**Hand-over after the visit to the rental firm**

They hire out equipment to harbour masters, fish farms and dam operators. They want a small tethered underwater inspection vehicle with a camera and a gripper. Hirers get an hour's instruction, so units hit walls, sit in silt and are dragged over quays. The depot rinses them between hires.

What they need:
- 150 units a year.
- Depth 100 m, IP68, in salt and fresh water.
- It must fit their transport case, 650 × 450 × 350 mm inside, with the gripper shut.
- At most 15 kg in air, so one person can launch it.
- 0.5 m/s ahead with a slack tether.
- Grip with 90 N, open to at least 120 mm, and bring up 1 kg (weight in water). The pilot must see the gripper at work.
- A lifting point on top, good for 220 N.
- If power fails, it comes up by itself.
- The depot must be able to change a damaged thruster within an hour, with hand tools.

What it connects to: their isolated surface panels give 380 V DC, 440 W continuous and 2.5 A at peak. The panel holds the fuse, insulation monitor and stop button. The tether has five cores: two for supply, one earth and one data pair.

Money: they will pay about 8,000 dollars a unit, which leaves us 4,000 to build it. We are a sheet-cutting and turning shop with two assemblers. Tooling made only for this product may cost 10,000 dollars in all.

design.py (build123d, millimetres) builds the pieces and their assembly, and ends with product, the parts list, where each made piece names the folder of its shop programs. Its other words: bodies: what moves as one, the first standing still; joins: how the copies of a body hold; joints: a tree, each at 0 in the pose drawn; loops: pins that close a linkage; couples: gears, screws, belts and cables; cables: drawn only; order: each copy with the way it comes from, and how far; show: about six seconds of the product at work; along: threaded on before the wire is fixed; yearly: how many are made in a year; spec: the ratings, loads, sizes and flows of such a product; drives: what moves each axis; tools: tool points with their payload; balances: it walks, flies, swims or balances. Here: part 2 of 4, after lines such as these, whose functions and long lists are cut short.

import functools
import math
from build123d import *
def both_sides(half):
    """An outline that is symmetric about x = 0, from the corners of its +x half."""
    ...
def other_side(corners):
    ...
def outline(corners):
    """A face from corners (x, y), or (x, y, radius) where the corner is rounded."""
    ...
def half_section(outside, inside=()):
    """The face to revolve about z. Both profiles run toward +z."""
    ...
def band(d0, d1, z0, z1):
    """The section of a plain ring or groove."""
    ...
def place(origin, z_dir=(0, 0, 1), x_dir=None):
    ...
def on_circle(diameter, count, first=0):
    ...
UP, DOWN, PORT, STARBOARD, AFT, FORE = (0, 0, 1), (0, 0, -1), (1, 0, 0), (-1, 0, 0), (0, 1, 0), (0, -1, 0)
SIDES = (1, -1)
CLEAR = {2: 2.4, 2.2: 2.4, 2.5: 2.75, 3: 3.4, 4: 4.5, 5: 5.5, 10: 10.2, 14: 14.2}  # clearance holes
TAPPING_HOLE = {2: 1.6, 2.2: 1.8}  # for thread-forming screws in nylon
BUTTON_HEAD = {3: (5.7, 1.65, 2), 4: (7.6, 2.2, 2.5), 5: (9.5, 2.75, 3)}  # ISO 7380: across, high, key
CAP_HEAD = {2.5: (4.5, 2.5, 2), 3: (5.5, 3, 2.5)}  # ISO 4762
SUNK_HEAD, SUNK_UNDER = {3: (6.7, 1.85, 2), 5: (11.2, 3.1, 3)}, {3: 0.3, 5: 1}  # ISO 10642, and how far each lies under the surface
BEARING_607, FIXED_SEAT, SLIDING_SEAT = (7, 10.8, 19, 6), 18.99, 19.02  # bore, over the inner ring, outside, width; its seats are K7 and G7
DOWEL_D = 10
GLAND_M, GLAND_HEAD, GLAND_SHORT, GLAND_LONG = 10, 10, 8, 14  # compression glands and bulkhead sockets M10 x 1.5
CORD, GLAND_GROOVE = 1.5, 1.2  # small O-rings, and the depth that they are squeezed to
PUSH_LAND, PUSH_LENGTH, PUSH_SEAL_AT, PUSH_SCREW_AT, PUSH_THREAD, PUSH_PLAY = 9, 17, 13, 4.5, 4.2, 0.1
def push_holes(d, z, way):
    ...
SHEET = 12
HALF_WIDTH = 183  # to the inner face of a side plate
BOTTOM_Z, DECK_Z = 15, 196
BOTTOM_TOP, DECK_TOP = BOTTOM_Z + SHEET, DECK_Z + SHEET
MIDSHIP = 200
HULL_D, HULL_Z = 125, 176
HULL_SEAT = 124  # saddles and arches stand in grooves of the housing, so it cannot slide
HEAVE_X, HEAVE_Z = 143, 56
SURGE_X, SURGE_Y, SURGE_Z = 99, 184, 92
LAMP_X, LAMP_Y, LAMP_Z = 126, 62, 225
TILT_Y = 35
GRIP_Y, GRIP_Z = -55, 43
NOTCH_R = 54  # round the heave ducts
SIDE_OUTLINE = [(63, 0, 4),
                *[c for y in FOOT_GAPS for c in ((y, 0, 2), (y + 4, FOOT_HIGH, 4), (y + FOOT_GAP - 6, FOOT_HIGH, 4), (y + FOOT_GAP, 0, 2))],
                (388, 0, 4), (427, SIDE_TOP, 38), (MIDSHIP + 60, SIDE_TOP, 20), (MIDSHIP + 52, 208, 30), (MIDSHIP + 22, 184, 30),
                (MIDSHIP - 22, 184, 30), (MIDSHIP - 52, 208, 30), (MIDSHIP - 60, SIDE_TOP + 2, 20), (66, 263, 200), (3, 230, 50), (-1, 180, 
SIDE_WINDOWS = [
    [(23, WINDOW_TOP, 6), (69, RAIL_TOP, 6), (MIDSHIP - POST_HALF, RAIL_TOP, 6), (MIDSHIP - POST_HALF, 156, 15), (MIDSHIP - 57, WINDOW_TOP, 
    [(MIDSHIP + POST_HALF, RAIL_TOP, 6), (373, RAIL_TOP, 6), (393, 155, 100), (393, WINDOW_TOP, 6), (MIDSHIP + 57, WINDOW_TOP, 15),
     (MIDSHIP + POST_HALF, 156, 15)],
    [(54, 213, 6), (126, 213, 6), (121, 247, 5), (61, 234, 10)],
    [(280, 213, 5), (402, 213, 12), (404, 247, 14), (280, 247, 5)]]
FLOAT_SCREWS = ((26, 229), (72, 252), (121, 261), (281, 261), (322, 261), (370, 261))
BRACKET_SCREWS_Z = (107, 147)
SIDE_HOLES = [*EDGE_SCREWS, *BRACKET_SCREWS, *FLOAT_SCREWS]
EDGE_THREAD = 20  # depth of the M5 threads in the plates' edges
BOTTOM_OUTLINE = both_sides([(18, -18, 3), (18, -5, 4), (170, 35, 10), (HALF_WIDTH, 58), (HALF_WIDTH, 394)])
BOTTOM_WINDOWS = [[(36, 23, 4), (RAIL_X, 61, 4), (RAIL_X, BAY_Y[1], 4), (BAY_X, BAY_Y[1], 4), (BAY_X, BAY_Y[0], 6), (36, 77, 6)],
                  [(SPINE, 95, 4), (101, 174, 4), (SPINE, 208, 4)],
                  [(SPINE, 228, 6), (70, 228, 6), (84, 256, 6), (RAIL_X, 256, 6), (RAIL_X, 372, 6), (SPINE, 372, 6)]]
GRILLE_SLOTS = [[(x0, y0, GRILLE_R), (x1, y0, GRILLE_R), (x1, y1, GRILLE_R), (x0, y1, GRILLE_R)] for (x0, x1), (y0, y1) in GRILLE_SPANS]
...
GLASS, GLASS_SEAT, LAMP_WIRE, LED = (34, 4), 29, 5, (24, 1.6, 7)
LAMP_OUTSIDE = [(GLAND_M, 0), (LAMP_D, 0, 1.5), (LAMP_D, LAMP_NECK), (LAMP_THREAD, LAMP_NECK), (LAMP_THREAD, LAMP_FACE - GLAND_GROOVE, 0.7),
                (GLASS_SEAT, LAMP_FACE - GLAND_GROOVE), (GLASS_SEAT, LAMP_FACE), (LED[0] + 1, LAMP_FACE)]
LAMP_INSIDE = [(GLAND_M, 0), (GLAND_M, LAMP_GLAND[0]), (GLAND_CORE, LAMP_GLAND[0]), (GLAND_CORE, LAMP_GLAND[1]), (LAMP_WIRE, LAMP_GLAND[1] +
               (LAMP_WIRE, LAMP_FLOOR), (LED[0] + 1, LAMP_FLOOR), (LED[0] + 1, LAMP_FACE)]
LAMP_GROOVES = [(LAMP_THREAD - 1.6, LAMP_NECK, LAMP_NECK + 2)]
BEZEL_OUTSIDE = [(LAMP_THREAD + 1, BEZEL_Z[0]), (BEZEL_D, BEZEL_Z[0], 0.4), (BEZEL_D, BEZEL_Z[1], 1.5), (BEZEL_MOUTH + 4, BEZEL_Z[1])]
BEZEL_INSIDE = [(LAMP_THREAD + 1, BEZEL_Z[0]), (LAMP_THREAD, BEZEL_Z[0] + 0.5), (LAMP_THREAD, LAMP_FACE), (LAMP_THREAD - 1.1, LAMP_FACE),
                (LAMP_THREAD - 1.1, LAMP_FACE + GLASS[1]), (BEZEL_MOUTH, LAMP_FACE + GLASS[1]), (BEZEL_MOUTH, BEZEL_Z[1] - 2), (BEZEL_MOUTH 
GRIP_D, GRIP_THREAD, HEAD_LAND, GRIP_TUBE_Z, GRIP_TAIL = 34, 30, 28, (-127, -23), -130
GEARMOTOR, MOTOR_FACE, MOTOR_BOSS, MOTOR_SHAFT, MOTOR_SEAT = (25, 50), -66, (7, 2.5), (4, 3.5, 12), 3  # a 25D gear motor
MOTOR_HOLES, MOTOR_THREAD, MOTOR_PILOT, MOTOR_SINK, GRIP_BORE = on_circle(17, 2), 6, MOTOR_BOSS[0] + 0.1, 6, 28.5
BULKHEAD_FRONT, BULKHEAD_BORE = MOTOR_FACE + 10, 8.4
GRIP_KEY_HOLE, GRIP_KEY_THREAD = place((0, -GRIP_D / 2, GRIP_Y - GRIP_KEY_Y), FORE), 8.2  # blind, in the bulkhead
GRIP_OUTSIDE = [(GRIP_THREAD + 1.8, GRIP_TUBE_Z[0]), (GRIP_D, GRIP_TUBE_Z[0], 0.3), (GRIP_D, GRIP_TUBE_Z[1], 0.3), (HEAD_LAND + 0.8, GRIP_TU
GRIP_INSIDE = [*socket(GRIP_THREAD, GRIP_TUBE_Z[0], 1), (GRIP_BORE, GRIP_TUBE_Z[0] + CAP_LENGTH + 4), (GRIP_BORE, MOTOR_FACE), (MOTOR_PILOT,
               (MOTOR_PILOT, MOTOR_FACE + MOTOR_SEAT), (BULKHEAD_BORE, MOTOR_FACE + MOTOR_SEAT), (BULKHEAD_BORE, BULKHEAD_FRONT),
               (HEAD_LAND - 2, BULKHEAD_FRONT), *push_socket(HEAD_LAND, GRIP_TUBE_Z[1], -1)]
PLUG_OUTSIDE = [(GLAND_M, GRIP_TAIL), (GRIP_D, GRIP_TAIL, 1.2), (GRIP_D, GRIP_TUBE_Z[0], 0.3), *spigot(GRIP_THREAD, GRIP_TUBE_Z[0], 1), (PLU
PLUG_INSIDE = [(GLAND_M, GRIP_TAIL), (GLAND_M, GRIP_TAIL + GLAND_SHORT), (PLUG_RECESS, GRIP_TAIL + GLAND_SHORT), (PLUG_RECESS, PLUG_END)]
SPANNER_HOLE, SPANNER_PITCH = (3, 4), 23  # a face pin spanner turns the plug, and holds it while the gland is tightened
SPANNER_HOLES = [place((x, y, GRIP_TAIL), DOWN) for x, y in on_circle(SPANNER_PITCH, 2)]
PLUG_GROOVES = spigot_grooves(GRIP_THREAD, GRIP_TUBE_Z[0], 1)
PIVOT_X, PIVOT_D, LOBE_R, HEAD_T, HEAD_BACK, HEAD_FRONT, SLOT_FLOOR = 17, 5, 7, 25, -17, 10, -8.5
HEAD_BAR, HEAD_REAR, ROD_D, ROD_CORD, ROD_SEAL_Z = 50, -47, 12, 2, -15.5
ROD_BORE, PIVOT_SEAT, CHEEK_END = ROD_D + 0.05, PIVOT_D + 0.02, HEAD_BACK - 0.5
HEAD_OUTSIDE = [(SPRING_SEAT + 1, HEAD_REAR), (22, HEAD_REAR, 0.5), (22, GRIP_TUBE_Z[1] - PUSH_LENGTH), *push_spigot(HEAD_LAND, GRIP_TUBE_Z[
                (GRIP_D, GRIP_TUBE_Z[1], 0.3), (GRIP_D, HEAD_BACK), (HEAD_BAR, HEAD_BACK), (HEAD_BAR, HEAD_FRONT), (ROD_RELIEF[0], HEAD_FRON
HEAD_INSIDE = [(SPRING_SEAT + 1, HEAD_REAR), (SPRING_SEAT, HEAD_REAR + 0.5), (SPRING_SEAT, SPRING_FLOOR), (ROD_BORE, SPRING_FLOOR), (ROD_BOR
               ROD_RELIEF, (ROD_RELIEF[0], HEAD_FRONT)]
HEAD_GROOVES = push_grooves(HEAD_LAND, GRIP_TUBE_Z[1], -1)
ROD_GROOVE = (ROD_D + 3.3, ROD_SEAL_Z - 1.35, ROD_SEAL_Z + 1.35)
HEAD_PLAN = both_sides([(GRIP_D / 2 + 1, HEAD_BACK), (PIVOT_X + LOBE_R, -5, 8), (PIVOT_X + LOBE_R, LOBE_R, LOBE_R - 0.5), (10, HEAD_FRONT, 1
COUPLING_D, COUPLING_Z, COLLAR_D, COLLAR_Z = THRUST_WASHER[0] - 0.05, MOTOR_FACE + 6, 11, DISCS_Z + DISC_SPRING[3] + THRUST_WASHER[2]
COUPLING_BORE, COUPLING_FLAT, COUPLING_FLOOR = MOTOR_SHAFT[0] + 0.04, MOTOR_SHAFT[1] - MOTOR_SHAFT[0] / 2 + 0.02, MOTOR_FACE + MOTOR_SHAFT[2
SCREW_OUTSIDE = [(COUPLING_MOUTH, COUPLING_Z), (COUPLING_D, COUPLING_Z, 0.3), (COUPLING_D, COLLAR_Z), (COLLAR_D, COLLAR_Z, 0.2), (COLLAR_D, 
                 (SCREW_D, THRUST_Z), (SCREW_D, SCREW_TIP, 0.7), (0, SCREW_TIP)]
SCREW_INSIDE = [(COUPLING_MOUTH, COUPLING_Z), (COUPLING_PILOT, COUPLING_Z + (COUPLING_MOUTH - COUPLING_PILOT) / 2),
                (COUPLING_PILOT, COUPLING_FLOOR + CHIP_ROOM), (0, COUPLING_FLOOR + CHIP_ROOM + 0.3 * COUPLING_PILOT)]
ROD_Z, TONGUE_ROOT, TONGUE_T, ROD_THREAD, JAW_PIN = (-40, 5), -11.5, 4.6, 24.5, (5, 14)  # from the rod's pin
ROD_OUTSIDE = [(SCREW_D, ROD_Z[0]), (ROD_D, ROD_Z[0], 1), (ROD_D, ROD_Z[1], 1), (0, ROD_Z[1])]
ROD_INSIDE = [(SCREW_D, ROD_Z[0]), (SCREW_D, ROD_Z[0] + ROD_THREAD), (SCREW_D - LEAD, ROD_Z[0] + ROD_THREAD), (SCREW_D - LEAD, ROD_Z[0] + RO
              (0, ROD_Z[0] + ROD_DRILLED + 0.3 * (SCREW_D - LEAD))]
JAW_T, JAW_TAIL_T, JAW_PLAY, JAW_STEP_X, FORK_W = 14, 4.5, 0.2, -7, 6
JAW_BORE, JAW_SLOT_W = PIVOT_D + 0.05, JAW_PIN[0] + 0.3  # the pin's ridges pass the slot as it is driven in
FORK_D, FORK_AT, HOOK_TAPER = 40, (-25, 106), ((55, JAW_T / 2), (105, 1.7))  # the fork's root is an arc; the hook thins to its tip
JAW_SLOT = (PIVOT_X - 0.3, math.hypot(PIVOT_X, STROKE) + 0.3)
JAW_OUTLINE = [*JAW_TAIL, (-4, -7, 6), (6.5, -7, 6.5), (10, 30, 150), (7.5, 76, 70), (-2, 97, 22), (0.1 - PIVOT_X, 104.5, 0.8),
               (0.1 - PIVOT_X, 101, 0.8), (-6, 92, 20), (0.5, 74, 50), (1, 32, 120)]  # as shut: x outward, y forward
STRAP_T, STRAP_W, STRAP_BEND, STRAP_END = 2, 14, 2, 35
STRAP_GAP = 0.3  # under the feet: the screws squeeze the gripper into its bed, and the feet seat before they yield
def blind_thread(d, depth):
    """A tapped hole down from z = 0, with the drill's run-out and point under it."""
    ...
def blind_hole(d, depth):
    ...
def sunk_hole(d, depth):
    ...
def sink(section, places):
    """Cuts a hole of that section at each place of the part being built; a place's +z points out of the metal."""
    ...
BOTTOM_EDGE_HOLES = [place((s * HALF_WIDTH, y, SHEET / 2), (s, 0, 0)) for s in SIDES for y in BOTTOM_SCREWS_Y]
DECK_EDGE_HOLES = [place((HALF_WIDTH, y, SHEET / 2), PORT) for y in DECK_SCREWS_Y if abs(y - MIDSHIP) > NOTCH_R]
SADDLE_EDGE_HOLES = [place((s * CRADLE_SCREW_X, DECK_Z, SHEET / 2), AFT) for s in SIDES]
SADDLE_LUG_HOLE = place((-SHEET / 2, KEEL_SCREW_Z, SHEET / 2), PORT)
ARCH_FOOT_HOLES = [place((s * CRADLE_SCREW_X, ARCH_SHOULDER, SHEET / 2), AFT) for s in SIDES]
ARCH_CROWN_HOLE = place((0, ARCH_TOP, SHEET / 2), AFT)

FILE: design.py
KEEL_EDGE_HOLES = [place((y, BOTTOM_TOP, SHEET / 2), FORE) for y in KEEL_DOWELS_Y]
STAND_EDGE_HOLES = [place((y, BOTTOM_TOP, SHEET / 2), FORE) for y in STAND_DOWELS_Y]
BRACKET_EDGE_HOLES = [place((HALF_WIDTH, z, SHEET / 2), PORT) for z in BRACKET_SCREWS_Z]
STAND_PEG_HOLE = place((SURGE_Y + PEG_Z, STAND_BED, SHEET / 2), AFT)
BRACKET_PEG_HOLE = place((HEAVE_X + CAN_D / 2, HEAVE_Z + PEG_Z, SHEET / 2), STARBOARD)
DECK_HOLES = [(CRADLE_SCREW_X, y) for y in CRADLES_Y]
LAMP_HOLES = [(LAMP_X, LAMP_Y - z) for z in LAMP_SCREWS_Z]
BOTTOM_HOLES = [*FOOT_HOLES, (0, GRIP_KEY_Y)]
BOTTOM_TRIM_HOLES = [place((x, y, 0), DOWN) for x, y in TRIM_HOLES]
BOTTOM_TAPPED = [*BALLAST_HOLES, *[(s * STRAP_SCREW_X, STRAP_Y) for s in SIDES]]
KEEL_HOLES = [(y, KEEL_SCREW_Z) for y in CRADLES_Y]
KEEL_DOWELS = [(y, KEEL_DOWEL_Z) for y in KEEL_DOWELS_Y]
STAND_DOWELS = [(y, STAND_DOWEL_Z) for y in STAND_DOWELS_Y]
BRACKET_DOWELS = [(BRACKET_DOWEL_X, z) for z in BRACKET_SCREWS_Z]
SADDLE_DOWELS = [(s * CRADLE_SCREW_X, SADDLE_DOWEL_Z) for s in SIDES]
DOWEL_HOLE = DOWEL_D + 0.2


def make_side_plate():
    with BuildPart() as plate:
        with BuildSketch():
            add(outline(SIDE_OUTLINE))
            add([outline(window) for window in SIDE_WINDOWS], mode=Mode.SUBTRACT)
            with Locations(*SIDE_HOLES):
                Circle(CLEAR[5] / 2, mode=Mode.SUBTRACT)
        extrude(amount=SHEET)
    return plate.part


def gripper_bed():
    return Pos(0, sum(BED_Y) / 2) * SlotCenterToCenter(BED_Y[1] - BED_Y[0], BED_W, rotation=90, mode=Mode.PRIVATE).face()


def make_bottom_plate():
    with BuildPart() as plate:
        with BuildSketch():
            add(outline(BOTTOM_OUTLINE))
            add([outline(w) for window in BOTTOM_WINDOWS + GRILLE_SLOTS for w in (window, other_side(window))], mode=Mode.SUBTRACT)
            with Locations(*BOTTOM_HOLES):
                Circle(CLEAR[5] / 2, mode=Mode.SUBTRACT)
            with Locations(*BOTTOM_TAPPED):
                Circle(5 / 2, mode=Mode.SUBTRACT)
        extrude(amount=SHEET)
        with BuildSketch(Plane.XY.offset(SHEET)):
            add(gripper_bed())
        extrude(amount=-BED_DEEP, mode=Mode.SUBTRACT)
        sink(blind_thread(5, EDGE_THREAD), BOTTOM_EDGE_HOLES)
        sink(blind_thread(5, TRIM_THREAD), BOTTOM_TRIM_HOLES)
    return plate.part


def make_deck():
    with BuildPart() as deck:
        with BuildSketch():
            add(outline(DECK_OUTLINE))
            add([outline(window) for window in DECK_WINDOWS], mode=Mode.SUBTRACT)
            for d, holes in ((CLEAR[5], DECK_HOLES), (CLEAR[4], LAMP_HOLES), (5, DECK_TIES)):
                with Locations(*holes):
                    Circle(d / 2, mode=Mode.SUBTRACT)
        extrude(amount=SHEET)
        sink(blind_thread(5, EDGE_THREAD), DECK_EDGE_HOLES)
    return deck.part


def saddle_shape():
    with BuildSketch(mode=Mode.PRIVATE) as shape:
        add(outline(SADDLE_OUTLINE))
        with Locations((0, HULL_Z + HULL_SEAT / 2)):
            SlotCenterToCenter(HULL_SEAT, HULL_SEAT, rotation=90, mode=Mode.SUBTRACT)
    return shape.face()


def make_saddle():
    with BuildPart() as saddle:
        with BuildSketch():
            add(saddle_shape())
            with Locations(*SADDLE_DOWELS):
                Circle(DOWEL_HOLE / 2, mode=Mode.SUBTRACT)
        extrude(amount=SHEET)
        sink(blind_hole(CLEAR[5], SADDLE_DEEP), SADDLE_EDGE_HOLES)
        sink(band(0, 5, -SADDLE_LUG[0], 0), [SADDLE_LUG_HOLE])
    return saddle.part


def arch_shape():
    with BuildSketch(mode=Mode.PRIVATE) as shape:
        add(outline(ARCH_OUTLINE))
        with Locations((0, HULL_Z)):
            Circle(HULL_SEAT / 2, mode=Mode.SUBTRACT)
        add(outline(ARCH_NOTCH), mode=Mode.SUBTRACT)
    return shape.face()


def make_arch():
    with BuildPart() as arch:
        extrude(arch_shape(), SHEET, UP)
        sink(band(0, CLEAR[5], DECK_TOP - ARCH_SHOULDER, 0), ARCH_FOOT_HOLES)
        sink(band(0, CLEAR[5], BAR_TOP - ARCH_TOP, 0), [ARCH_CROWN_HOLE])
    return arch.part


def make_keel():
    with BuildPart() as keel:
        with BuildSketch():
            add(outline(KEEL_OUTLINE))
            add([outline(window) for window in KEEL_WINDOWS], mode=Mode.SUBTRACT)
            for d, holes in ((CLEAR[5], KEEL_HOLES), (DOWEL_HOLE, KEEL_DOWELS), (5, KEEL_TIES)):
                with Locations(*holes):
                    Circle(d / 2, mode=Mode.SUBTRACT)
        extrude(amount=SHEET)
        sink(blind_hole(CLEAR[5], FOOT_DEEP), KEEL_EDGE_HOLES)
    return keel.part


def make_surge_stand():
    with BuildPart() as stand:
        with BuildSketch():
            add(outline(STAND_OUTLINE))
            add([outline(slot) for slot in STAND_SLOTS], mode=Mode.SUBTRACT)
            with Locations(*STAND_DOWELS):
                Circle(DOWEL_HOLE / 2, mode=Mode.SUBTRACT)
        extrude(amount=SHEET)
        with Locations(place((sum(STAND_Y) / 2, SURGE_Z, SHEET / 2), PORT)):
            Cylinder(CAN_D / 2, STAND_Y[1] - STAND_Y[0], mode=Mode.SUBTRACT)
        sink(blind_hole(CLEAR[5], FOOT_DEEP), STAND_EDGE_HOLES)
        sink(blind_hole(*PEG_HOLE) + band(0, PEG_HOLE[0], 0, CAN_BED), [STAND_PEG_HOLE])
    return stand.part


def make_heave_bracket():
    with BuildPart() as bracket:
        with BuildSketch():
            add(outline(BRACKET_OUTLINE))
            with Locations(*BRACKET_DOWELS):
                Circle(DOWEL_HOLE / 2, mode=Mode.SUBTRACT)
        extrude(amount=SHEET)
        with Locations(place((HEAVE_X, sum(BRACKET_Z) / 2, SHEET / 2), AFT)):
            Cylinder(CAN_D / 2, BRACKET_Z[1] - BRACKET_Z[0], mode=Mode.SUBTRACT)
        sink(blind_hole(CLEAR[5], BRACKET_DEEP), BRACKET_EDGE_HOLES)
        sink(blind_hole(*PEG_HOLE) + band(0, PEG_HOLE[0], 0, CAN_BED), [BRACKET_PEG_HOLE])
    return bracket.part


BAR_HOLES = {5: [(0, y) for y in CRADLES_Y], 6: [(0, MIDSHIP)], TETHER_EYE[1]: [(0, TETHER_EYE[0])]}


def make_lifting_bar():
    with BuildPart() as bar:
        with BuildSketch():
            with Locations((0, sum(BAR_Y) / 2)):
                Rectangle(BAR_W, BAR_Y[1] - BAR_Y[0])
            for d, holes in BAR_HOLES.items():
                with Locations(*holes):
                    Circle(d / 2, mode=Mode.SUBTRACT)
        extrude(amount=BAR_T)
        with BuildSketch():
            with Locations((0, (KEYWAY_Y + BAR_Y[1]) / 2)):
                SlotCenterToCenter(BAR_Y[1] - KEYWAY_Y, KEYWAY[0], rotation=90)
        extrude(amount=KEYWAY[1], mode=Mode.SUBTRACT)
    return bar.part


BALLAST_SINKS = [place((s * BALLAST_PITCH / 2, 0, 0), DOWN) for s in SIDES]


def make_ballast(size=BALLAST):
    wide, thick, long = size
    with BuildPart() as weight:
        with BuildSketch():
            Rectangle(long, wide)
        extrude(amount=thick)
        sink(sunk_hole(5, thick), BALLAST_SINKS)
    return weight.part


def make_trim_weight():
    return make_ballast(TRIM_WEIGHT)


# ================================================================ float

FLOAT_INSERT_HOLES = [place((s * HALF_WIDTH, y, z), (s, 0, 0)) for s in SIDES for y, z in FLOAT_SCREWS]


def float_profile():
    """The float seen from the side."""
    crest, stern = (CREST_Y, FLOAT_TOP), FLOAT_LENGTH + 5
    slope = Edge.make_tangent_arc(crest, (-1, 0), BROW)
    rim = Wire.make_polygon([BROW_FOOT, (BROW_FOOT[0], DECK_Z), (stern, DECK_Z), (stern, FLOAT_TOP), crest], close=False)
    return Plane.YZ * Face(Wire([*rim.edges(), slope, Edge.make_tangent_arc(BROW, slope % 1, BROW_FOOT)]))


def tunnels():
    """The lamps' tunnels seen from the front, open below and with draft."""
    top, spread = TUNNEL_Z + TUNNEL_D / 2, math.tan(math.radians(WINDOW_DRAFT))
    half = [(TUNNEL_D / 2 + (TUNNEL_Z - DECK_Z) * spread, DECK_Z), (TUNNEL_D / 2 * (1 - spread), top, TUNNEL_D / 2 - 0.2)]
    return [Plane.XZ.offset(2) * Pos(s * LAMP_X, 0) * outline(both_sides(half)) for s in SIDES]


@functools.cache
def float_skin():
    with BuildPart() as skin:
        extrude(Pos(0, 0, DECK_TOP) * outline(FLOAT_PLAN), FLOAT_TOP + 1 - DECK_TOP, taper=FLOAT_DRAFT)
        extrude(float_profile(), 2 * HALF_WIDTH, both=True, mode=Mode.INTERSECT)
        top = skin.faces().filter_by(lambda face: face.normal_at().Z > 0.3)
        fillet([e for face in top for e in face.edges() if sum(e in f.edges() for f in top) == 1], FLOAT_EDGE)
        with BuildSketch(Plane.XZ, mode=Mode.PRIVATE) as flare:
            with BuildLine():
                throat, mouth = (NOTCH_R - 2, FLOAT_TOP + 1 - FLARE_R), (NOTCH_R - 2 + FLARE_R, FLOAT_TOP + 1)
                RadiusArc(throat, mouth, FLARE_R)
                Polyline(mouth, (0, mouth[1]), (0, throat[1]), throat)
            make_face()
        sink(flare.sketch.face(), [Pos(s * HEAVE_X, MIDSHIP) for s in SIDES])
        axis = Axis((0, MIDSHIP, FLOAT_TOP + RIDGE_HIGH - RIDGE_R), AFT)
        with BuildSketch(Plane.XY.offset(axis.position.Z)):
            with BuildLine():
                fore, aft = [(RIDGE_R - RIDGE_HIGH - 0.2, MIDSHIP - s * RIDGE_LENGTH / 2) for s in SIDES]
                ThreePointArc(fore, (RIDGE_R, MIDSHIP), aft)
                Polyline(aft, (0, aft[1]), (0, fore[1]), fore)
            make_face()
        revolve(axis=axis)
        sink(band(0, EYE_COLLAR[0] + 2, 0, 2 * RIDGE_HIGH), [Pos(0, MIDSHIP, FLOAT_TOP)])
    return skin.part


@functools.cache
def float_room():
    """All that is open from below."""
    with BuildPart() as room:
        extrude(Pos(0, 0, DECK_TOP) * outline(FLOAT_ROOM), CEILING - DECK_TOP, taper=WINDOW_DRAFT)
        extrude(tunnels(), TUNNEL_LENGTH, AFT)
        with BuildSketch(Plane.XZ.offset(-TUBE_Y)):
            with Locations((0, HULL_Z)):
                Circle(HULL_ARCH_D / 2)
        extrude(amount=2 * FLOAT_WALL, both=True)
        with BuildSketch(Plane.XY.offset(CEILING)):
            with Locations(*[(0, y) for y in CRADLES_Y]):
                RectangleRounded(*CROWN_POCKET[:2], 1.5)
        extrude(amount=CROWN_POCKET[2], taper=FLOAT_DRAFT)
        with BuildSketch(Plane.XY.offset(CEILING)):
            with Locations((0, MIDSHIP)):
                Circle(SPACER_D / 2 + 1.4)
        extrude(amount=FLOAT_TOP + 1 - CEILING, taper=FLOAT_DRAFT)
    return room.part


def at_tunnel_mouth(edge):
    ends = [edge @ 0, edge @ 0.5, edge @ 1]
    return ends[1].Z > DECK_TOP + 1 and all(p.Y < TUNNEL_BLEND and abs(abs(p.X) - LAMP_X) < 0.6 * TUNNEL_D and p.Z < TUNNEL_Z + TUNNEL_D / 2 + 0.1 for p in ends)


@functools.cache
def float_moulding():
    with BuildPart() as moulding:
        add(float_skin())
        add(float_room(), mode=Mode.SUBTRACT)
        fillet(moulding.edges().filter_by(at_tunnel_mouth), TUNNEL_BLEND)
    return moulding.part


def make_float():
    with BuildPart() as block:
        add(float_moulding())
        sink(blind_hole(INSERT_HOLE, INSERT_L), FLOAT_INSERT_HOLES)
    return block.part


# ================================================================ pressure housing

TRAY_EDGE_HOLES = [place((s * x, TRAY_Y[1], TRAY_TOP - TRAY_T / 2), AFT) for s in SIDES for x in TRAY_SCREWS_X]
LIP_HOLES = [(at.position.X, -at.position.Z) for at in TRAY_EDGE_HOLES]  # in a flange, +y is down


def tube_holes(d, z):
    """The screws of one end, on the diameter d; the first is the lowest."""
    return [place((x, y, z), (x, y, 0)) for x, y in on_circle(d, TUBE_SCREWS, 90)]


TUBE_HOLES = [*tube_holes(HULL_D, TUBE_SCREW_AT), *tube_holes(HULL_D, TUBE_LENGTH - TUBE_SCREW_AT)]
FRONT_LAND_HOLES, REAR_LAND_HOLES = tube_holes(FLANGE_LAND, TUBE_SCREW_AT), tube_holes(FLANGE_LAND, -TUBE_SCREW_AT)


def turned(outside, inside=(), grooves=()):
    """Revolves the profile into the part being built, and cuts its outside grooves (root diameter, from, to)."""
    revolve(half_section(outside, inside), Axis.Z)
    for d, z0, z1 in grooves:
        revolve(band(d, 2 * d, z0, z1), Axis.Z, mode=Mode.SUBTRACT)


def pry_slots(way):
    """One on each side, in the face of the rim that meets the tube; the rim lies that way from z = 0."""
    with Locations(*[(s * PRY_X, 0, way * PRY_W / 2) for s in SIDES]):
        Cylinder(PRY_D / 2, PRY_W, mode=Mode.SUBTRACT)


def make_housing_tube():
    with BuildPart() as tube:
        turned(TUBE_OUTSIDE, TUBE_INSIDE, TUBE_GROOVES)
        sink(band(0, CLEAR[3], TUBE_BORE - HULL_D, 0), TUBE_HOLES)
    return tube.part


def make_front_flange():
    with BuildPart() as flange:
        turned(FRONT_OUTSIDE, FRONT_INSIDE, FRONT_GROOVES)
        revolve(band(DOME_SEAL_D, DOME_SEAL_D + 2 * DOME_GROOVE_W, -FLANGE_T, FACE_GROOVE - FLANGE_T), Axis.Z, mode=Mode.SUBTRACT)
        sink(blind_thread(3, FLANGE_THREAD), [place((x, y, -FLANGE_T), DOWN) for x, y in RING_HOLES])
        sink(blind_thread(3, TUBE_THREAD), FRONT_LAND_HOLES)
        pry_slots(-1)
    return flange.part


def make_dome_ring():
    with BuildPart() as ring:
        turned(RING_OUTSIDE, RING_INSIDE)
        with Locations(*[place((x, y, -RING_T), DOWN) for x, y in RING_HOLES]):
            CounterBoreHole(CLEAR[3] / 2, RING_SINK[0] / 2, RING_SINK[1])
    return ring.part

def make_rear_flange():
    with BuildPart() as flange:
        turned(REAR_OUTSIDE, REAR_INSIDE, REAR_GROOVES)
        sink(blind_thread(3, COVER_THREAD), [Pos(x, y, FLANGE_T) for x, y in COVER_HOLES])
        sink(blind_thread(3, COVER_THREAD), [KEY_HOLE])
        sink(blind_thread(3, TUBE_THREAD), REAR_LAND_HOLES)
        with Locations(*LIP_HOLES):
            Hole(CLEAR[3] / 2)
        with Locations(DRAIN_AT):
            Hole(DRAIN_D / 2)
        pry_slots(1)
    return flange.part


def make_rear_cap():
    with BuildPart() as cap:
        turned(COVER_OUTSIDE)
        for d, holes in ((CLEAR[3], COVER_HOLES), (CLEAR[GLAND_M], PORTS), (CLEAR[TETHER_M], [(0, 0)])):
            with Locations(*holes):
                Hole(d / 2)
        sink(blind_thread(3, EARTH_THREAD), [CAP_EARTH])
    return cap.part


TRAY_TAPPED = {3: [*MOUNT_HOLES, *SKID_HOLES, *BOARD_POSTS, *MODEM_POSTS, *UNDER_HOLES, EARTH_AT], 2.5: COMPUTER_POSTS}


def make_tray():
    with BuildPart() as tray:
        with BuildSketch(Plane.XY.offset(TRAY_UNDER)):
            add(outline(TRAY_OUTLINE))
            add([outline(window) for window in TRAY_WINDOWS], mode=Mode.SUBTRACT)
            for d, holes in TRAY_TAPPED.items():
                with Locations(*holes):
                    Circle(d / 2, mode=Mode.SUBTRACT)
        extrude(amount=TRAY_T)
        sink(blind_thread(3, TRAY_THREAD), TRAY_EDGE_HOLES)
    return tray.part


def make_tray_foot():
    with BuildPart() as foot:
        with BuildSketch(Plane.XZ.offset(-SKID_Y)):
            add(outline(both_sides([(SKID_HALF[1], -TUBE_BORE / 2), (SKID_HALF[0], TRAY_UNDER - SKID_LUG[1]), (SKID_HALF[0], TRAY_UNDER)])))
            Circle(TUBE_BORE / 2 - SKID_PLAY, mode=Mode.INTERSECT)
        extrude(amount=-SKID_T)
        chamfer(foot.edges().filter_by(GeomType.CIRCLE).group_by(Axis.Y)[0], 1)
        with BuildSketch(Plane.XY.offset(TRAY_UNDER)):
            with Locations((0, SKID_HOLES[0][1])):
                Rectangle(2 * SKID_HALF[0], SKID_LUG[0])
            with Locations(*SKID_HOLES):
                Circle(CLEAR[3] / 2, mode=Mode.SUBTRACT)
        extrude(amount=-SKID_LUG[1])
    return foot.part


def make_control_board():
    with BuildPart() as board:
        with BuildSketch():
            Rectangle(*BOARD)
            with Locations(*BOARD_HOLES):
                Circle(3.2 / 2, mode=Mode.SUBTRACT)
        extrude(amount=BOARD_T)
    return board.part


MOUNT_SERVO_HOLES = [place((SERVO_X, y, 0), PORT) for y in SERVO_HOLES_Y]
CAMERA_HOLES = [place((s * CAMERA_PITCH / 2, -CAMERA_FACE, t * CAMERA_PITCH / 2), AFT) for s in SIDES for t in SIDES]


def make_servo_mount():
    foot_y, nose = MOUNT_HOLES[0][1] - TILT_Y, SERVO_MID - SERVO_EARS[0] / 2 - 0.5
    heel, toe = foot_y + MOUNT_FOOT[1] / 2, foot_y - MOUNT_FOOT[1] / 2
    web = [(nose, -MOUNT_HIGH / 2, 6), (toe - 8, -MOUNT_HIGH / 2), (toe - 4, TRAY_TOP), (heel, TRAY_TOP), (heel, 0), (toe - 6, MOUNT_HIGH / 2),
           (nose, MOUNT_HIGH / 2, 6)]
    with BuildPart() as mount:
        with BuildSketch(Plane.YZ.offset(SERVO_X)):
            add(outline(web))
            with Locations((SERVO_MID, 0)):
                Rectangle(SERVO_CASE[0] + 0.5, SERVO_CASE[1] + 0.5, mode=Mode.SUBTRACT)
        extrude(amount=-MOUNT_T)
        with BuildSketch(Plane.XY.offset(TRAY_TOP)):
            with Locations((0, foot_y)):
                RectangleRounded(*MOUNT_FOOT[:2], 2)
            with Locations(*[(x, foot_y) for x, _ in MOUNT_HOLES]):
                Circle(CLEAR[3] / 2, mode=Mode.SUBTRACT)
        extrude(amount=MOUNT_FOOT[2])
        sink(band(0, TAPPING_HOLE[2], -MOUNT_T, 0), MOUNT_SERVO_HOLES)
    return mount.part


def horn_shape(grow=0):
    """The servo's horn seen along the tilt axis, its arm forward."""
    (root, tip), end = (w / 2 + grow for w in HORN_W), -HORN_REACH - grow
    with BuildSketch(mode=Mode.PRIVATE) as shape:
        add(outline([(0, root), (end, tip, tip - 0.3), (end, -tip, tip - 0.3), (0, -root)]))
        Circle(HORN_HUB / 2 + grow)
    return Plane.YZ.offset(HORN_X[1]) * shape.face()


def make_camera_cradle():
    with BuildPart() as cradle:
        with BuildSketch(Plane.XZ.offset(FRAME_BACK)):
            RectangleRounded(*CAMERA_FRAME, 2)
            RectangleRounded(*CAMERA_WINDOW, 4, mode=Mode.SUBTRACT)
        extrude(amount=FRAME_T)
        with Locations(*CAMERA_HOLES):
            Cylinder(CAMERA_BOSS[0] / 2, CAMERA_BOSS[1], align=(Align.CENTER, Align.CENTER, Align.MAX))
        with BuildSketch(Plane.YZ.offset(HUB_X[0])):
            Rectangle(FRAME_BACK + FRAME_T, ARM_HIGH, align=(Align.MAX, Align.CENTER))
            Circle(HUB_D / 2)
            Circle(CLEAR[2] / 2, mode=Mode.SUBTRACT)
        extrude(amount=HUB_X[1] - HUB_X[0])
        extrude(horn_shape(HORN_PLAY), HORN_X[1] - HUB_X[0], STARBOARD, mode=Mode.SUBTRACT)  # the horn lies in this pocket and turns the cradle
        sink(band(0, TAPPING_HOLE[2.2], -CAMERA_BOSS[1] - FRAME_T, 0), CAMERA_HOLES)
    return cradle.part


# ================================================================ thruster

DUCT_HOLES = [place((x, y, DUCT_SCREW_Z), (x, y, 0)) for x, y in on_circle(DUCT_D, ARMS)]
CAN_HOLES, TAIL_HOLES = push_holes(CAN_D, CAN_Z[0], 1), push_holes(TAIL_LAND - PUSH_PLAY, CAN_Z[0], 1)
CAN_PEG_HOLE = place((CAN_D / 2, 0, PEG_Z), PORT)
PIN_HOLES = [place((s * TRACK_D / 2, 0, PIN_Z), (s, 0, 0)) for s in SIDES]


def make_motor_can():
    with BuildPart() as can:
        turned(CAN_OUTSIDE, CAN_INSIDE)
        sink(sunk_hole(3, CAN_D - TAIL_LAND), CAN_HOLES)
        sink(band(0, PEG_SOCKET[0], -PEG_SOCKET[1], 0), [CAN_PEG_HOLE])
    return can.part


def make_tail_cap():
    with BuildPart() as cap:
        turned(TAIL_OUTSIDE, TAIL_INSIDE, TAIL_GROOVES)
        with BuildSketch(Plane.XY.offset(LEAD_SLOT[2])):
            with Locations((LEAD_SLOT[1] / 2, 0)):
                SlotCenterToCenter(LEAD_SLOT[1], LEAD_SLOT[0])
        extrude(amount=TAIL_END, mode=Mode.SUBTRACT)
        sink(blind_thread(3, PUSH_THREAD), TAIL_HOLES)
    return cap.part


def make_thruster_nose():
    with BuildPart() as nose:
        turned(NOSE_OUTSIDE, NOSE_INSIDE, NOSE_GROOVES)
        sink(blind_thread(3, NOSE_THREAD), [Pos(x, y, NOSE_FACE) for x, y in NOSE_HOLES])
    return nose.part


def make_propeller_shaft():
    with BuildPart() as shaft:
        turned(SHAFT_OUTSIDE, grooves=SHAFT_GROOVES)
        with Locations(*PIN_HOLES):  # sunk, so that the seals' lips pass it unharmed
            CounterSinkHole(DRIVE_PIN[0] / 2, PIN_SINK / 2, TRACK_D, 90)
    return shaft.part


def make_duct():
    with BuildPart() as duct:
        turned(DUCT_OUTSIDE, DUCT_INSIDE)
        sink(band(0, CLEAR[2.2], DUCT_BORE - DUCT_D, 0), DUCT_HOLES)
    return duct.part


def make_duct_spider(drilled=True):
    root, tip = SLEEVE_D / 2 - 1, STRUT_EDGE[1][0]
    section = [(root, STRUT_EDGE[0][1]), *STRUT_EDGE, (tip, DUCT_Z[0]), (PAD_R[1], DUCT_Z[0]), (PAD_R[1] - 0.1, PAD_Z[1]), (PAD_R[0] - 1, PAD_Z[1]),
               (PAD_R[0] - 1, DUCT_Z[0]), (root, SPIDER_END - 1)]
    with BuildPart(mode=Mode.PRIVATE) as arm:
        for start, thick, z0, z1 in ((root - 1, STRUT_T, NOSE_FACE, DUCT_Z[0]), (PAD_R[0], PAD_W, *PAD_Z)):
            with BuildSketch(Plane.XY.offset(z0)):
                with Locations((start, 0)):
                    Rectangle(tip + 2 - start, thick, align=(Align.MIN, Align.CENTER))
            extrude(amount=z1 - z0, taper=SPIDER_DRAFT)
        revolve(Rot(0, 0, 180) * Plane.XZ.location * outline(section), Axis.Z, mode=Mode.INTERSECT)
    with BuildPart() as spider:
        turned([(CAN_D, NOSE_FACE), (CAN_D, SPIDER_SEAT), (SLEEVE_D, SPIDER_SEAT), (SLEEVE_D - 0.4, SPIDER_END)],
               [(NOSE_PILOT + 1.6, NOSE_FACE), (NOSE_PILOT + 0.7, NOSE_FACE + 0.5), (NOSE_PILOT + 0.3, SPIDER_END)])
        with PolarLocations(0, ARMS):
            add(arm.part)
        with Locations(*[(x, y, SPIDER_SEAT) for x, y in NOSE_HOLES]):
            Hole(CLEAR[3] / 2)
        if drilled:
            sink(band(0, TAPPING_HOLE[2.2], -12, 0), DUCT_HOLES)
    return spider.part


def make_right_propeller(hand=1):
    middle = sum(HUB_Z) / 2
    with BuildPart(mode=Mode.PRIVATE) as blade:
        for radius, chord, thick in BLADE_SECTIONS:
            with BuildSketch(Plane((radius, 0, middle), AFT, PORT)):
                SlotOverall(chord, thick, rotation=hand * math.degrees(math.atan(PROP_PITCH / (2 * math.pi * radius))))
        loft()
        with Locations((0, 0, middle)):
            Cylinder(PROP_D / 2, PROP_D, mode=Mode.INTERSECT)
    with BuildPart() as propeller:
        turned([(PROP_HUB, HUB_Z[0]), (PROP_HUB, HUB_Z[1] - 3), (PROP_HUB - 5, HUB_Z[1])],
               [(TRACK_D + 1.3, HUB_Z[0]), (TRACK_D + 0.3, HUB_Z[0] + 0.5), (TRACK_D + 0.3, HUB_Z[1])])
        with PolarLocations(0, BLADES, 30):
            add(blade.part)
        with Locations((0, 0, HUB_Z[0])):
            Box(DRIVE_PIN[1] + 0.6, DRIVE_PIN[0] + 0.3, 2 * (PIN_Z - HUB_Z[0]) + DRIVE_PIN[0], mode=Mode.SUBTRACT)
    return propeller.part


def make_left_propeller():
    return make_right_propeller(hand=-1)


# ================================================================ lamp


def make_lamp_body():
    with BuildPart() as body:
        turned(LAMP_OUTSIDE, LAMP_INSIDE, LAMP_GROOVES)
        with Locations((0, -LAMP_FLAT, 0)):
            Box(LAMP_D, LAMP_D, LAMP_NECK + 1, align=(Align.CENTER, Align.MAX, Align.MIN), mode=Mode.SUBTRACT)
        sink(blind_thread(4, LAMP_SCREW_DEEP), [place((0, -LAMP_FLAT, z), FORE) for z in LAMP_SCREWS_Z])
    return body.part


def make_lamp_bezel():
    with BuildPart() as bezel:
        turned(BEZEL_OUTSIDE, BEZEL_INSIDE)
    return bezel.part


# ================================================================ gripper

JAW_ROOM = JAW_T + 2 * JAW_PLAY
BODY_HOLES, HEAD_HOLES = push_holes(GRIP_D, GRIP_TUBE_Z[1], -1), push_holes(HEAD_LAND - PUSH_PLAY, GRIP_TUBE_Z[1], -1)


def make_gripper_body():
    with BuildPart() as body:
        turned(GRIP_OUTSIDE, GRIP_INSIDE)
        seats = [Pos(x, y, MOTOR_FACE + MOTOR_SEAT) for x, y in MOTOR_HOLES]
        sink(band(0, CLEAR[3], -MOTOR_SEAT, 0), seats)
        sink(band(0, MOTOR_SINK, 0, BULKHEAD_FRONT - MOTOR_FACE), seats)
        sink(sunk_hole(3, GRIP_D - HEAD_LAND), BODY_HOLES)
        sink(blind_thread(5, GRIP_KEY_THREAD), [GRIP_KEY_HOLE])
    return body.part


def make_gripper_plug():
    with BuildPart() as plug:
        turned(PLUG_OUTSIDE, PLUG_INSIDE, PLUG_GROOVES)
        sink(blind_hole(*SPANNER_HOLE), SPANNER_HOLES)
    return plug.part


def make_gripper_head():
    with BuildPart() as head:
        extrude(Plane.XZ * outline(HEAD_PLAN), HEAD_T / 2, both=True)
        revolve(band(0, HEAD_BAR, HEAD_REAR, HEAD_BACK), Axis.Z)
        revolve(half_section(HEAD_OUTSIDE, HEAD_INSIDE), Axis.Z, mode=Mode.INTERSECT)
        for d, z0, z1 in HEAD_GROOVES:
            revolve(band(d, HEAD_BAR, z0, z1), Axis.Z, mode=Mode.SUBTRACT)
        revolve(band(0, *ROD_GROOVE), Axis.Z, mode=Mode.SUBTRACT)
        with Locations(*[(0, s * HEAD_T, CHEEK_END) for s in SIDES]):
            Box(HEAD_BAR, HEAD_T, HEAD_BAR, align=(Align.CENTER, Align.CENTER, Align.MIN), mode=Mode.SUBTRACT)
        with Locations((0, 0, SLOT_FLOOR)):
            Box(2 * HEAD_BAR, JAW_ROOM, HEAD_BAR, align=(Align.CENTER, Align.CENTER, Align.MIN), mode=Mode.SUBTRACT)
        with Locations(*[place((s * PIVOT_X, HEAD_T / 2, 0), AFT) for s in SIDES]):
            Hole(PIVOT_SEAT / 2)
        sink(blind_thread(3, PUSH_THREAD), HEAD_HOLES)
    return head.part


def make_lead_screw():
    with BuildPart() as screw:
        turned(SCREW_OUTSIDE, SCREW_INSIDE)
        with BuildSketch(Plane.XY.offset(COUPLING_Z)):
            Circle(COUPLING_BORE / 2)
            with Locations((COUPLING_FLAT, 0)):
                Rectangle(COUPLING_BORE, COUPLING_BORE, align=(Align.MIN, Align.CENTER), mode=Mode.SUBTRACT)
        extrude(amount=COUPLING_FLOOR - COUPLING_Z, mode=Mode.SUBTRACT)
    return screw.part


def make_push_rod():
    with BuildPart() as rod:
        turned(ROD_OUTSIDE, ROD_INSIDE)
        with Locations(*[(0, s * (TONGUE_T + ROD_D) / 2, TONGUE_ROOT) for s in SIDES]):
            Box(2 * ROD_D, ROD_D, 2 * ROD_D, align=(Align.CENTER, Align.CENTER, Align.MIN), mode=Mode.SUBTRACT)
        with Locations(place((0, 0, 0), AFT)):
            Hole(JAW_PIN[0] / 2)
    return rod.part


def jaw_blank():
    with BuildPart(mode=Mode.PRIVATE) as jaw:
        with BuildSketch(Plane.XY.offset(-JAW_T / 2)):
            add(outline(JAW_OUTLINE))
            Circle(JAW_BORE / 2, mode=Mode.SUBTRACT)
            with Locations((-sum(JAW_SLOT) / 2, 0)):
                SlotCenterToCenter(JAW_SLOT[1] - JAW_SLOT[0], JAW_SLOT_W, mode=Mode.SUBTRACT)
        extrude(amount=JAW_T)
        with Locations((JAW_STEP_X, 0, JAW_TAIL_T - JAW_T / 2)):  # the tails pass each other above and below the rod's tongue
            Box(2 * PIVOT_X, 2 * PIVOT_X, JAW_T, align=(Align.MAX, Align.CENTER, Align.MIN), mode=Mode.SUBTRACT)
    return jaw.part


def make_fork_jaw():
    with BuildPart() as jaw:
        add(jaw_blank())
        with Locations(FORK_AT):
            Cylinder(FORK_D / 2, FORK_W, mode=Mode.SUBTRACT)
    return jaw.part


def make_hook_jaw():
    (y0, z0), (y1, z1) = HOOK_TAPER
    with BuildPart() as jaw:
        add(jaw_blank())
        extrude([Plane.YZ * outline([(y0, s * z0), (y1, s * z1), (y1, s * z0)]) for s in SIDES], 2 * PIVOT_X, both=True, mode=Mode.SUBTRACT)
    return jaw.part


STRAP_FOOT = BOTTOM_TOP + STRAP_GAP - GRIP_Z


def make_gripper_strap():
    inner, outer = GRIP_D / 2, GRIP_D / 2 + STRAP_T
    leg = [(inner, 0), (inner, STRAP_FOOT, STRAP_BEND + STRAP_T), (STRAP_END, STRAP_FOOT), (STRAP_END, STRAP_FOOT + STRAP_T),
           (outer, STRAP_FOOT + STRAP_T, STRAP_BEND), (outer, 0)]
    with BuildPart() as strap:
        with BuildSketch(Plane.XZ):
            Circle(outer)
            Circle(inner, mode=Mode.SUBTRACT)
            Rectangle(2 * GRIP_D, GRIP_D, align=(Align.CENTER, Align.MAX), mode=Mode.SUBTRACT)
            add([outline(leg), outline(other_side(leg))])
        extrude(amount=STRAP_W / 2, both=True)
        with GridLocations(2 * STRAP_SCREW_X, 0, 2, 1):
            Hole(CLEAR[5] / 2)
    return strap.part


# ================================================================ bought parts


def hexagon(across_flats, z0, z1, mode=Mode.ADD):
    extrude(Pos(0, 0, z0) * outline(on_circle(across_flats / math.cos(math.pi / 6), 6)), z1 - z0, mode=mode)


def shank(d, length):
    return [(0, -length), (d, -length, 0.12 * d), (d, 0)]


def button_head(across, high, key):
    with BuildPart(mode=Mode.PRIVATE) as head:
        with BuildSketch(Plane.XZ):
            with BuildLine():
                Polyline((0.24 * across, high), (0, high), (0, 0), (across / 2, 0), (across / 2, 0.15 * high))
                RadiusArc((across / 2, 0.15 * high), (0.24 * across, high), -0.55 * across)
            make_face()
        revolve(axis=Axis.Z)
        hexagon(key, 0.4 * high, high, Mode.SUBTRACT)
    return head.part


def make_button_screw(d, length):
    with BuildPart() as screw:
        add(button_head(*BUTTON_HEAD[d]))
        turned([*shank(d, length), (0, 0)])
    return screw.part


def make_cap_screw(d, length):
    across, high, key = CAP_HEAD[d]
    with BuildPart() as screw:
        turned([*shank(d, length), (across, 0), (across, high, 0.1 * d), (0, high)])
        hexagon(key, 0.45 * high, high, Mode.SUBTRACT)
    return screw.part


def make_pan_screw(d, length, across, high, point=0):
    with BuildPart() as screw:
        tip = [(0, -length), (0.4, -length), (d, point - length), (d, 0)] if point else shank(d, length)
        turned([*tip, (across, 0), (across, high, 0.4 * high), (0, high)])
        with Locations(Pos(0, 0, high), Pos(0, 0, high) * Rot(0, 0, 90)):
            Box(d, 0.25 * d, high, mode=Mode.SUBTRACT)
    return screw.part


def make_sunk_screw(d, length):
    across, high, key = SUNK_HEAD[d]
    with BuildPart() as screw:
        turned([*shank(d, length)[:2], (d, -high), (across, 0), (0, 0)])
        hexagon(key, -0.6 * high, 0, Mode.SUBTRACT)
    return screw.part


# The shoulder lies in both cheeks, and a lock nut seats on its end, so the fork is not drawn shut on the jaws
PIVOT_SHOULDER, PIVOT_LENGTH, PIVOT_NUT = HEAD_T, HEAD_T + 7, (4, 7, 3.2, 1.8)
PIVOT_HEAD = (9, 2.5, 3)  # across, high, key


def make_pivot_screw():
    with BuildPart() as screw:
        add(button_head(*PIVOT_HEAD))
        turned([*shank(4, PIVOT_LENGTH)[:2], (4, -PIVOT_SHOULDER), (PIVOT_D - 0.02, -PIVOT_SHOULDER), (PIVOT_D - 0.02, 0), (0, 0)])
    return screw.part


def make_nut(d, across_flats, high, collar=0):
    with BuildPart() as nut:
        hexagon(across_flats, 0, high)
        if collar:
            turned([(0, high), (0.93 * across_flats, high), (0.8 * across_flats, high + collar), (0, high + collar)])
        Hole(d / 2)
    return nut.part


def make_pin(d, length):
    with BuildPart() as pin:
        turned([(0, 0), (d, 0, 0.1 * d), (d, length, 0.1 * d), (0, length)])
    return pin.part


def make_sleeve(bore, d, length):
    with BuildPart() as sleeve:
        revolve(band(bore, d, 0, length), Axis.Z)
    return sleeve.part


def make_o_ring(bore, cord):
    with BuildPart() as ring:
        Torus((bore + cord) / 2, cord / 2)
    return ring.part


def make_outer_ring():
    _, over, d, width = BEARING_607
    with BuildPart() as ring:
        turned([(over + 0.2, 0), (d, 0, 0.3), (d, width, 0.3), (over + 0.2, width)])
    return ring.part


def make_disc_spring(bore, d, thick, high):
    with BuildPart() as disc:
        turned([(d, 0), (d, thick), (bore, high), (bore, high - thick)])
    return disc.part


def make_cable_tie(bundle):
    """The bundle runs along y through the origin."""
    r, (beside, off) = bundle / 2, tie_reach(bundle)
    with BuildPart() as tie:
        with Locations((-r - TIE_T / 2, 0, -r - TIE_HEAD_H / 2)):
            Box(TIE_HEAD_L, TIE_HEAD_W, TIE_HEAD_H)
            fillet(tie.edges().filter_by(Axis.Z), TIE_HEAD_L / 5)
            fillet(tie.faces().sort_by(Axis.Z)[0].edges(), TIE_T / 3)
            Box(TIE_T * 2, TIE_W + 0.6, TIE_HEAD_H, mode=Mode.SUBTRACT)  # the slot for the tail
            Box(TIE_T, TIE_W, TIE_HEAD_H)  # the tail, cut flush
        with BuildSketch(Plane.XZ):
            Circle(r + TIE_T)
            with Locations((-(r + TIE_T) / 2, -(r + TIE_T) / 2)):
                Rectangle(r + TIE_T, r + TIE_T)
            Circle(r, mode=Mode.SUBTRACT)
            with Locations((-r / 2, -r / 2)):
                Rectangle(r, r, mode=Mode.SUBTRACT)
        extrude(amount=TIE_W / 2, both=True)
        with BuildSketch(Plane((-off, 0, -beside), AFT, PORT)):
            Circle(TIE_HOLE)
            with Locations((0, TIE_HOLE / 2 + 0.5)):
                Rectangle(1.4 * TIE_HOLE, TIE_HOLE + 1)
            Circle(TIE_HOLE / 2, mode=Mode.SUBTRACT)
        extrude(amount=TIE_EYE_T)
    return tie.part

def make_earth_tag():
    with BuildPart() as tag:
        with BuildSketch():
            Circle(5.7 / 2)
            Rectangle(0.85 * TAG_BARREL, 4.8, align=(Align.CENTER, Align.MIN))
            Circle(3.2 / 2, mode=Mode.SUBTRACT)
        extrude(amount=TAG_T)
        with BuildSketch(Plane.XZ.offset(-TAG_LENGTH)):
            with Locations((0, TAG_BARREL / 2)):
                Circle(TAG_BARREL / 2)
                Circle(TAG_BARREL / 2 - TAG_T, mode=Mode.SUBTRACT)
        extrude(amount=4.8)
    return tag.part


def make_cross_dowel():
    with BuildPart() as dowel:
        turned([(0, -SHEET / 2), (DOWEL_D, -SHEET / 2, 0.4), (DOWEL_D, SHEET / 2, 0.4), (0, SHEET / 2)])
        with Locations(place((0, 0, 0), PORT)):
            Hole(5 / 2)
        with Locations((0, 0, SHEET / 2)):
            Box(DOWEL_D, 1.2, 3, mode=Mode.SUBTRACT)
    return dowel.part


def make_eye_bolt():
    with BuildPart() as eye:
        turned([*shank(6, EYE_LENGTH), (EYE_COLLAR[0], 0), (EYE_COLLAR[0], 1.5), (8, EYE_COLLAR[1]), (0, EYE_COLLAR[1])])
        with Locations(place((0, 0, 1 + EYE_RING / 2), PORT, UP)):
            Torus((EYE_RING - EYE_WIRE) / 2, EYE_WIRE / 2)
    return eye.part


def make_fitting(d, length, bore, head):
    """A bolt with a groove for its O-ring under the head: gland, socket, vent or sensor."""
    with BuildPart() as fitting:
        turned([*shank(d, length)[:2], (d, GLAND_GROOVE), (d + 4, GLAND_GROOVE), (d + 4, 0), (d + 6, 0), (d + 6, 2.5, 0.4), (0, 2.5)])
        hexagon(d + 2, 2.5, min(head, 7))
        turned([(0, 2.5), (d + 1, 2.5), (d + 1, head, 0.6), (0, head)])
        if bore:  # the mouth; the seal or the contacts behind it are left out
            with Locations((0, 0, head)):
                Hole(bore / 2, 1)
    return fitting.part


def make_lead_plug():
    """On a socket that stands on z = 0; the lead leaves along +x."""
    (d, z0, z1), neck = PLUG_SLEEVE, GLAND_M + 1
    with BuildPart() as plug:
        turned([(neck, z0), (d, z0, 0.5), (d, z1, 1), (neck + 1, z1), (neck + 1, ELBOW_AT + 6, 1), (0, ELBOW_AT + 6)],
               [(neck, z0), (neck, SOCKET_HEAD), (0, SOCKET_HEAD)])
        with Locations(place((0, 0, ELBOW_AT), PORT)):
            Cone(4.8, 4, ELBOW_REACH, align=(Align.CENTER, Align.CENTER, Align.MIN))
    return plug.part


def make_clamp_band():
    """Round a thruster's can and the web of its bracket, which lies at +x."""
    with BuildPart() as clamp:
        for grow, mode in ((CLAMP_T, Mode.ADD), (0, Mode.SUBTRACT)):
            radius, corner = CAN_D / 2 + grow, (CAN_D / 2 + CLAMP_WEB + grow, SHEET / 2 + grow)
            turn = math.atan2(corner[1], corner[0]) + math.acos(radius / math.hypot(*corner))
            touch = (radius * math.cos(turn), radius * math.sin(turn))
            with BuildSketch():
                with BuildLine():
                    Polyline(touch, corner, (corner[0], -corner[1]), (touch[0], -touch[1]))
                    ThreePointArc(touch, (-radius, 0), (touch[0], -touch[1]))
                make_face()
            extrude(amount=CLAMP_W / 2, both=True, mode=mode)
    return clamp.part


def make_clamp_worm():
    """The screw and its housing, on the band at +x."""
    axis = CAN_D / 2 + CLAMP_T + 3.4
    with BuildPart() as worm:
        with Locations((axis - 0.5, 0, 0)):
            Box(8, 15, CLAMP_W + 1)
        fillet(worm.edges().filter_by(Axis.Y).group_by(Axis.X)[-1], 3)
        with Locations(place((axis, 1, 0), AFT)):
            Cylinder(2.8, 22)
        with BuildSketch(Plane((axis, 9, 0), PORT, AFT)):
            RegularPolygon(3.5, 6, major_radius=False, rotation=30)
        extrude(amount=4)
        Cylinder(CAN_D / 2 + CLAMP_T, 2 * CLAMP_W, mode=Mode.SUBTRACT)
    return worm.part


def make_stator():
    (z0, z1), (d, over) = STATOR_Z, WINDINGS
    with BuildPart() as stator:
        turned([(ROTOR_D + 3, z0 - over), (d, z0 - over, 2), (d, z0), (STATOR_D, z0), (STATOR_D, z1), (d, z1), (d, z1 + over, 2), (ROTOR_D + 3, z1 + over)],
               [(ROTOR_D + 2 * AIR_GAP, z0), (ROTOR_D + 2 * AIR_GAP, z1)])
    return stator.part


def make_lip_seal():
    d, outside, width = LIP_SEAL
    with BuildPart() as seal:
        turned([(d + 3, 0), (outside, 0, 0.4), (outside, width, 0.4), (outside - 2.6, width), (outside - 2.6, 2), (d + 4, 2), (d + 4, width - 0.4),
                (d + 3, width - 0.4), (d, 0.72 * width), (d + 2.8, 2)])
    return seal.part


def make_dome():
    outer, inner = DOME_D / 2, DOME_BORE / 2
    with BuildPart() as dome:
        with BuildSketch(Plane.XZ):
            with BuildLine():
                Polyline((outer, DOME_NECK), (outer, DOME_RIM[1]), (DOME_RIM[0] / 2, DOME_RIM[1]), (DOME_RIM[0] / 2, 0), (inner, 0), (inner, DOME_NECK))
                CenterArc((0, DOME_NECK), inner, 0, 90)
                CenterArc((0, DOME_NECK), outer, 0, 90)
                Line((0, DOME_NECK + inner), (0, DOME_NECK + outer))
            make_face()
        revolve(axis=Axis.Z)
    return dome.part


def make_lamp_glass():
    with BuildPart() as glass:
        turned([(0, 0), (GLASS[0], 0, 0.3), (GLASS[0], GLASS[1], 0.3), (0, GLASS[1])])
    return glass.part


def make_led_module():
    with BuildPart() as module:
        revolve(band(LAMP_WIRE - 1, LED[0], 0, LED[1]), Axis.Z)
        with Locations((0, 0, LED[1] + LED[2] / 2)):
            with PolarLocations(6.4, 3, 90):
                Cone(2.5, 5.3, LED[2])
    return module.part


def make_gear_motor():
    d, length = GEARMOTOR
    with BuildPart() as motor:
        turned([(0, -length - 1), (7, -length - 1), (7, -length), (d - 0.6, -length, 0.8), (d - 0.6, -19), (d, -19), (d, 0, 0.4), (MOTOR_BOSS[0], 0),
                (MOTOR_BOSS[0], MOTOR_BOSS[1]), (MOTOR_SHAFT[0] + 0.2, MOTOR_BOSS[1]), (MOTOR_SHAFT[0] + 0.2, -5), (0, -5)])
        sink(band(0, 3, -MOTOR_THREAD, 0), [Pos(x, y) for x, y in MOTOR_HOLES])
        with Locations((9, 0, -length - 2), (-9, 0, -length - 2)):
            Box(0.5, 2.5, 5)
    return motor.part


def make_gear_motor_shaft():
    d, flat, length = MOTOR_SHAFT
    with BuildPart() as shaft:
        turned([(0, -5), (d, -5), (d, length, 0.4), (0, length)])
        with Locations((flat, 0, length)):
            Box(d, d, 16, mode=Mode.SUBTRACT)
    return shaft.part


def make_servo_case():
    with BuildPart() as case:
        with Locations((-SERVO_MID, 0, (SERVO_UP - SERVO_DOWN) / 2)):
            Box(*SERVO_CASE, SERVO_UP + SERVO_DOWN)
        fillet(case.edges().filter_by(Axis.Z), 0.6)
        with BuildSketch():
            with Locations((-SERVO_MID, 0)):
                RectangleRounded(SERVO_EARS[0], SERVO_CASE[1], 1)
            with Locations(*[(-y, 0) for y in SERVO_HOLES_Y]):
                Circle(2 / 2, mode=Mode.SUBTRACT)
        extrude(amount=SERVO_EARS[1])
        with BuildSketch(Plane.XY.offset(SERVO_UP)):
            Circle(SERVO_COLLAR[0] / 2)
            with Locations((-6.6, 0)):
                Circle(2.8)
        extrude(amount=SERVO_COLLAR[1])
        with Locations((0, 0, SERVO_UP + SERVO_COLLAR[1])):
            Hole(SERVO_SPLINE[0] / 2 + 0.1, 2)
    return case.part


def make_servo_output():
    top = SPLINE_TOP - SERVO_X
    with BuildPart() as output:
        turned([(0, top - 5), (SERVO_SPLINE[0], top - 5), (SERVO_SPLINE[0], top, 0.2), (2, top), (2, top - 4), (0, top - 4)])
    return output.part


def make_servo_horn():
    with BuildPart() as horn:
        extrude(horn_shape(), HORN_T, STARBOARD)
        revolve(Rot(0, 90, 0) * band(0, HORN_HUB, *HORN_X), Axis.X)
        with Locations(place((HORN_X[0], 0, 0), STARBOARD)):
            CounterBoreHole(CLEAR[2] / 2, SERVO_SPLINE[0] / 2, SPLINE_TOP - HORN_X[0])  # for the 21-tooth spline
    return horn.part


def make_camera():
    """The board's front face lies on z = 0, and the lens looks along +z."""
    with BuildPart() as camera:
        with BuildSketch():
            RectangleRounded(CAMERA_BOARD, CAMERA_BOARD, 1)
            with GridLocations(CAMERA_PITCH, CAMERA_PITCH, 2, 2):
                Circle(CLEAR[2.2] / 2, mode=Mode.SUBTRACT)
        extrude(amount=-BOARD_T)
        Box(15, 15, 4, align=(Align.CENTER, Align.CENTER, Align.MIN))
        turned([(0, 4), (LENS_D, 4), (LENS_D, LENS_LENGTH, 0.6), (LENS_D - 3, LENS_LENGTH), (LENS_D - 6, LENS_LENGTH - 1), (0, LENS_LENGTH - 1)])
    return camera.part


def make_module(size, hole_d, holes, parts):
    """A bought circuit board with its larger parts (x, y, wide, long, high)."""
    with BuildPart() as module:
        with BuildSketch():
            RectangleRounded(*size, 2)
            with Locations(*holes):
                Circle(hole_d / 2, mode=Mode.SUBTRACT)
        extrude(amount=BOARD_T)
        for x, y, *box in parts:
            with Locations((x, y, BOARD_T + box[2] / 2)):
                Box(*box)
    return module.part


def make_converter():
    with BuildPart() as converter:
        with BuildSketch():
            RectangleRounded(*CONVERTER[:2], 2)
            with Locations(*CONVERTER_HOLES):
                Circle(CLEAR[3] / 2, mode=Mode.SUBTRACT)
        extrude(amount=CONVERTER[2])
        with Locations(*[(x, y, UNIT_EAR) for x, y in CONVERTER_HOLES]):
            Box(11, 11, CONVERTER[2], align=(Align.CENTER, Align.CENTER, Align.MIN), mode=Mode.SUBTRACT)
    return converter.part


TERMINALS_BODY = TERMINALS[0] - 16


def make_terminal_block():
    long, wide, high = TERMINALS
    with BuildPart() as block:
        Box(long, 12, UNIT_EAR, align=(Align.CENTER, Align.CENTER, Align.MIN))
        Box(TERMINALS_BODY, wide, high, align=(Align.CENTER, Align.CENTER, Align.MIN))
        with Locations((0, 0, high)):
            with GridLocations(9.5, 0, 6, 1):
                Box(3.8, 11, 12)  # the fuses
            with GridLocations(9.5, 28, 6, 2):
                Hole(2.5, 3)
        with GridLocations(TERMINALS_PITCH, 0, 2, 1):
            Hole(CLEAR[3] / 2)
    return block.part


def make_block(size, edge):
    with BuildPart() as block:
        Box(*size, align=(Align.CENTER, Align.CENTER, Align.MIN))
        fillet(block.edges().group_by(Axis.Z)[-1], edge)
    return block.part


# ================================================================ places

FLAT_SIDE, FLAT_ACROSS = Plane.YZ.location, Plane.XZ.location
THRUSTERS = [*[place((s * HEAVE_X, MIDSHIP, HEAVE_Z), UP, (s, 0, 0)) for s in SIDES], *[place((s * SURGE_X, SURGE_Y, SURGE_Z), AFT, DOWN) for s in SIDES]]
THRUSTER_NAMES = ["port heave", "starboard heave", "port surge", "starboard surge"]
PROPELLERS = ["Right propeller-1", "Left propeller-1", "Right propeller-2", "Left propeller-2"]
LAMPS = [place((s * LAMP_X, LAMP_Y, LAMP_Z), FORE, PORT) for s in SIDES]
FRONT = place((0, TUBE_Y, HULL_Z), AFT, PORT)
REAR, COVER, DOME = FRONT * Pos(0, 0, TUBE_LENGTH), FRONT * Pos(0, 0, TUBE_LENGTH + FLANGE_T), FRONT * Pos(0, 0, -FLANGE_T)
INSIDE, TILT = Pos(0, 0, HULL_Z), Pos(0, TILT_Y, HULL_Z)
SERVO = TILT * place((SERVO_X, 0, 0), PORT, FORE)
GRIP = place((0, GRIP_Y, GRIP_Z), FORE, PORT)
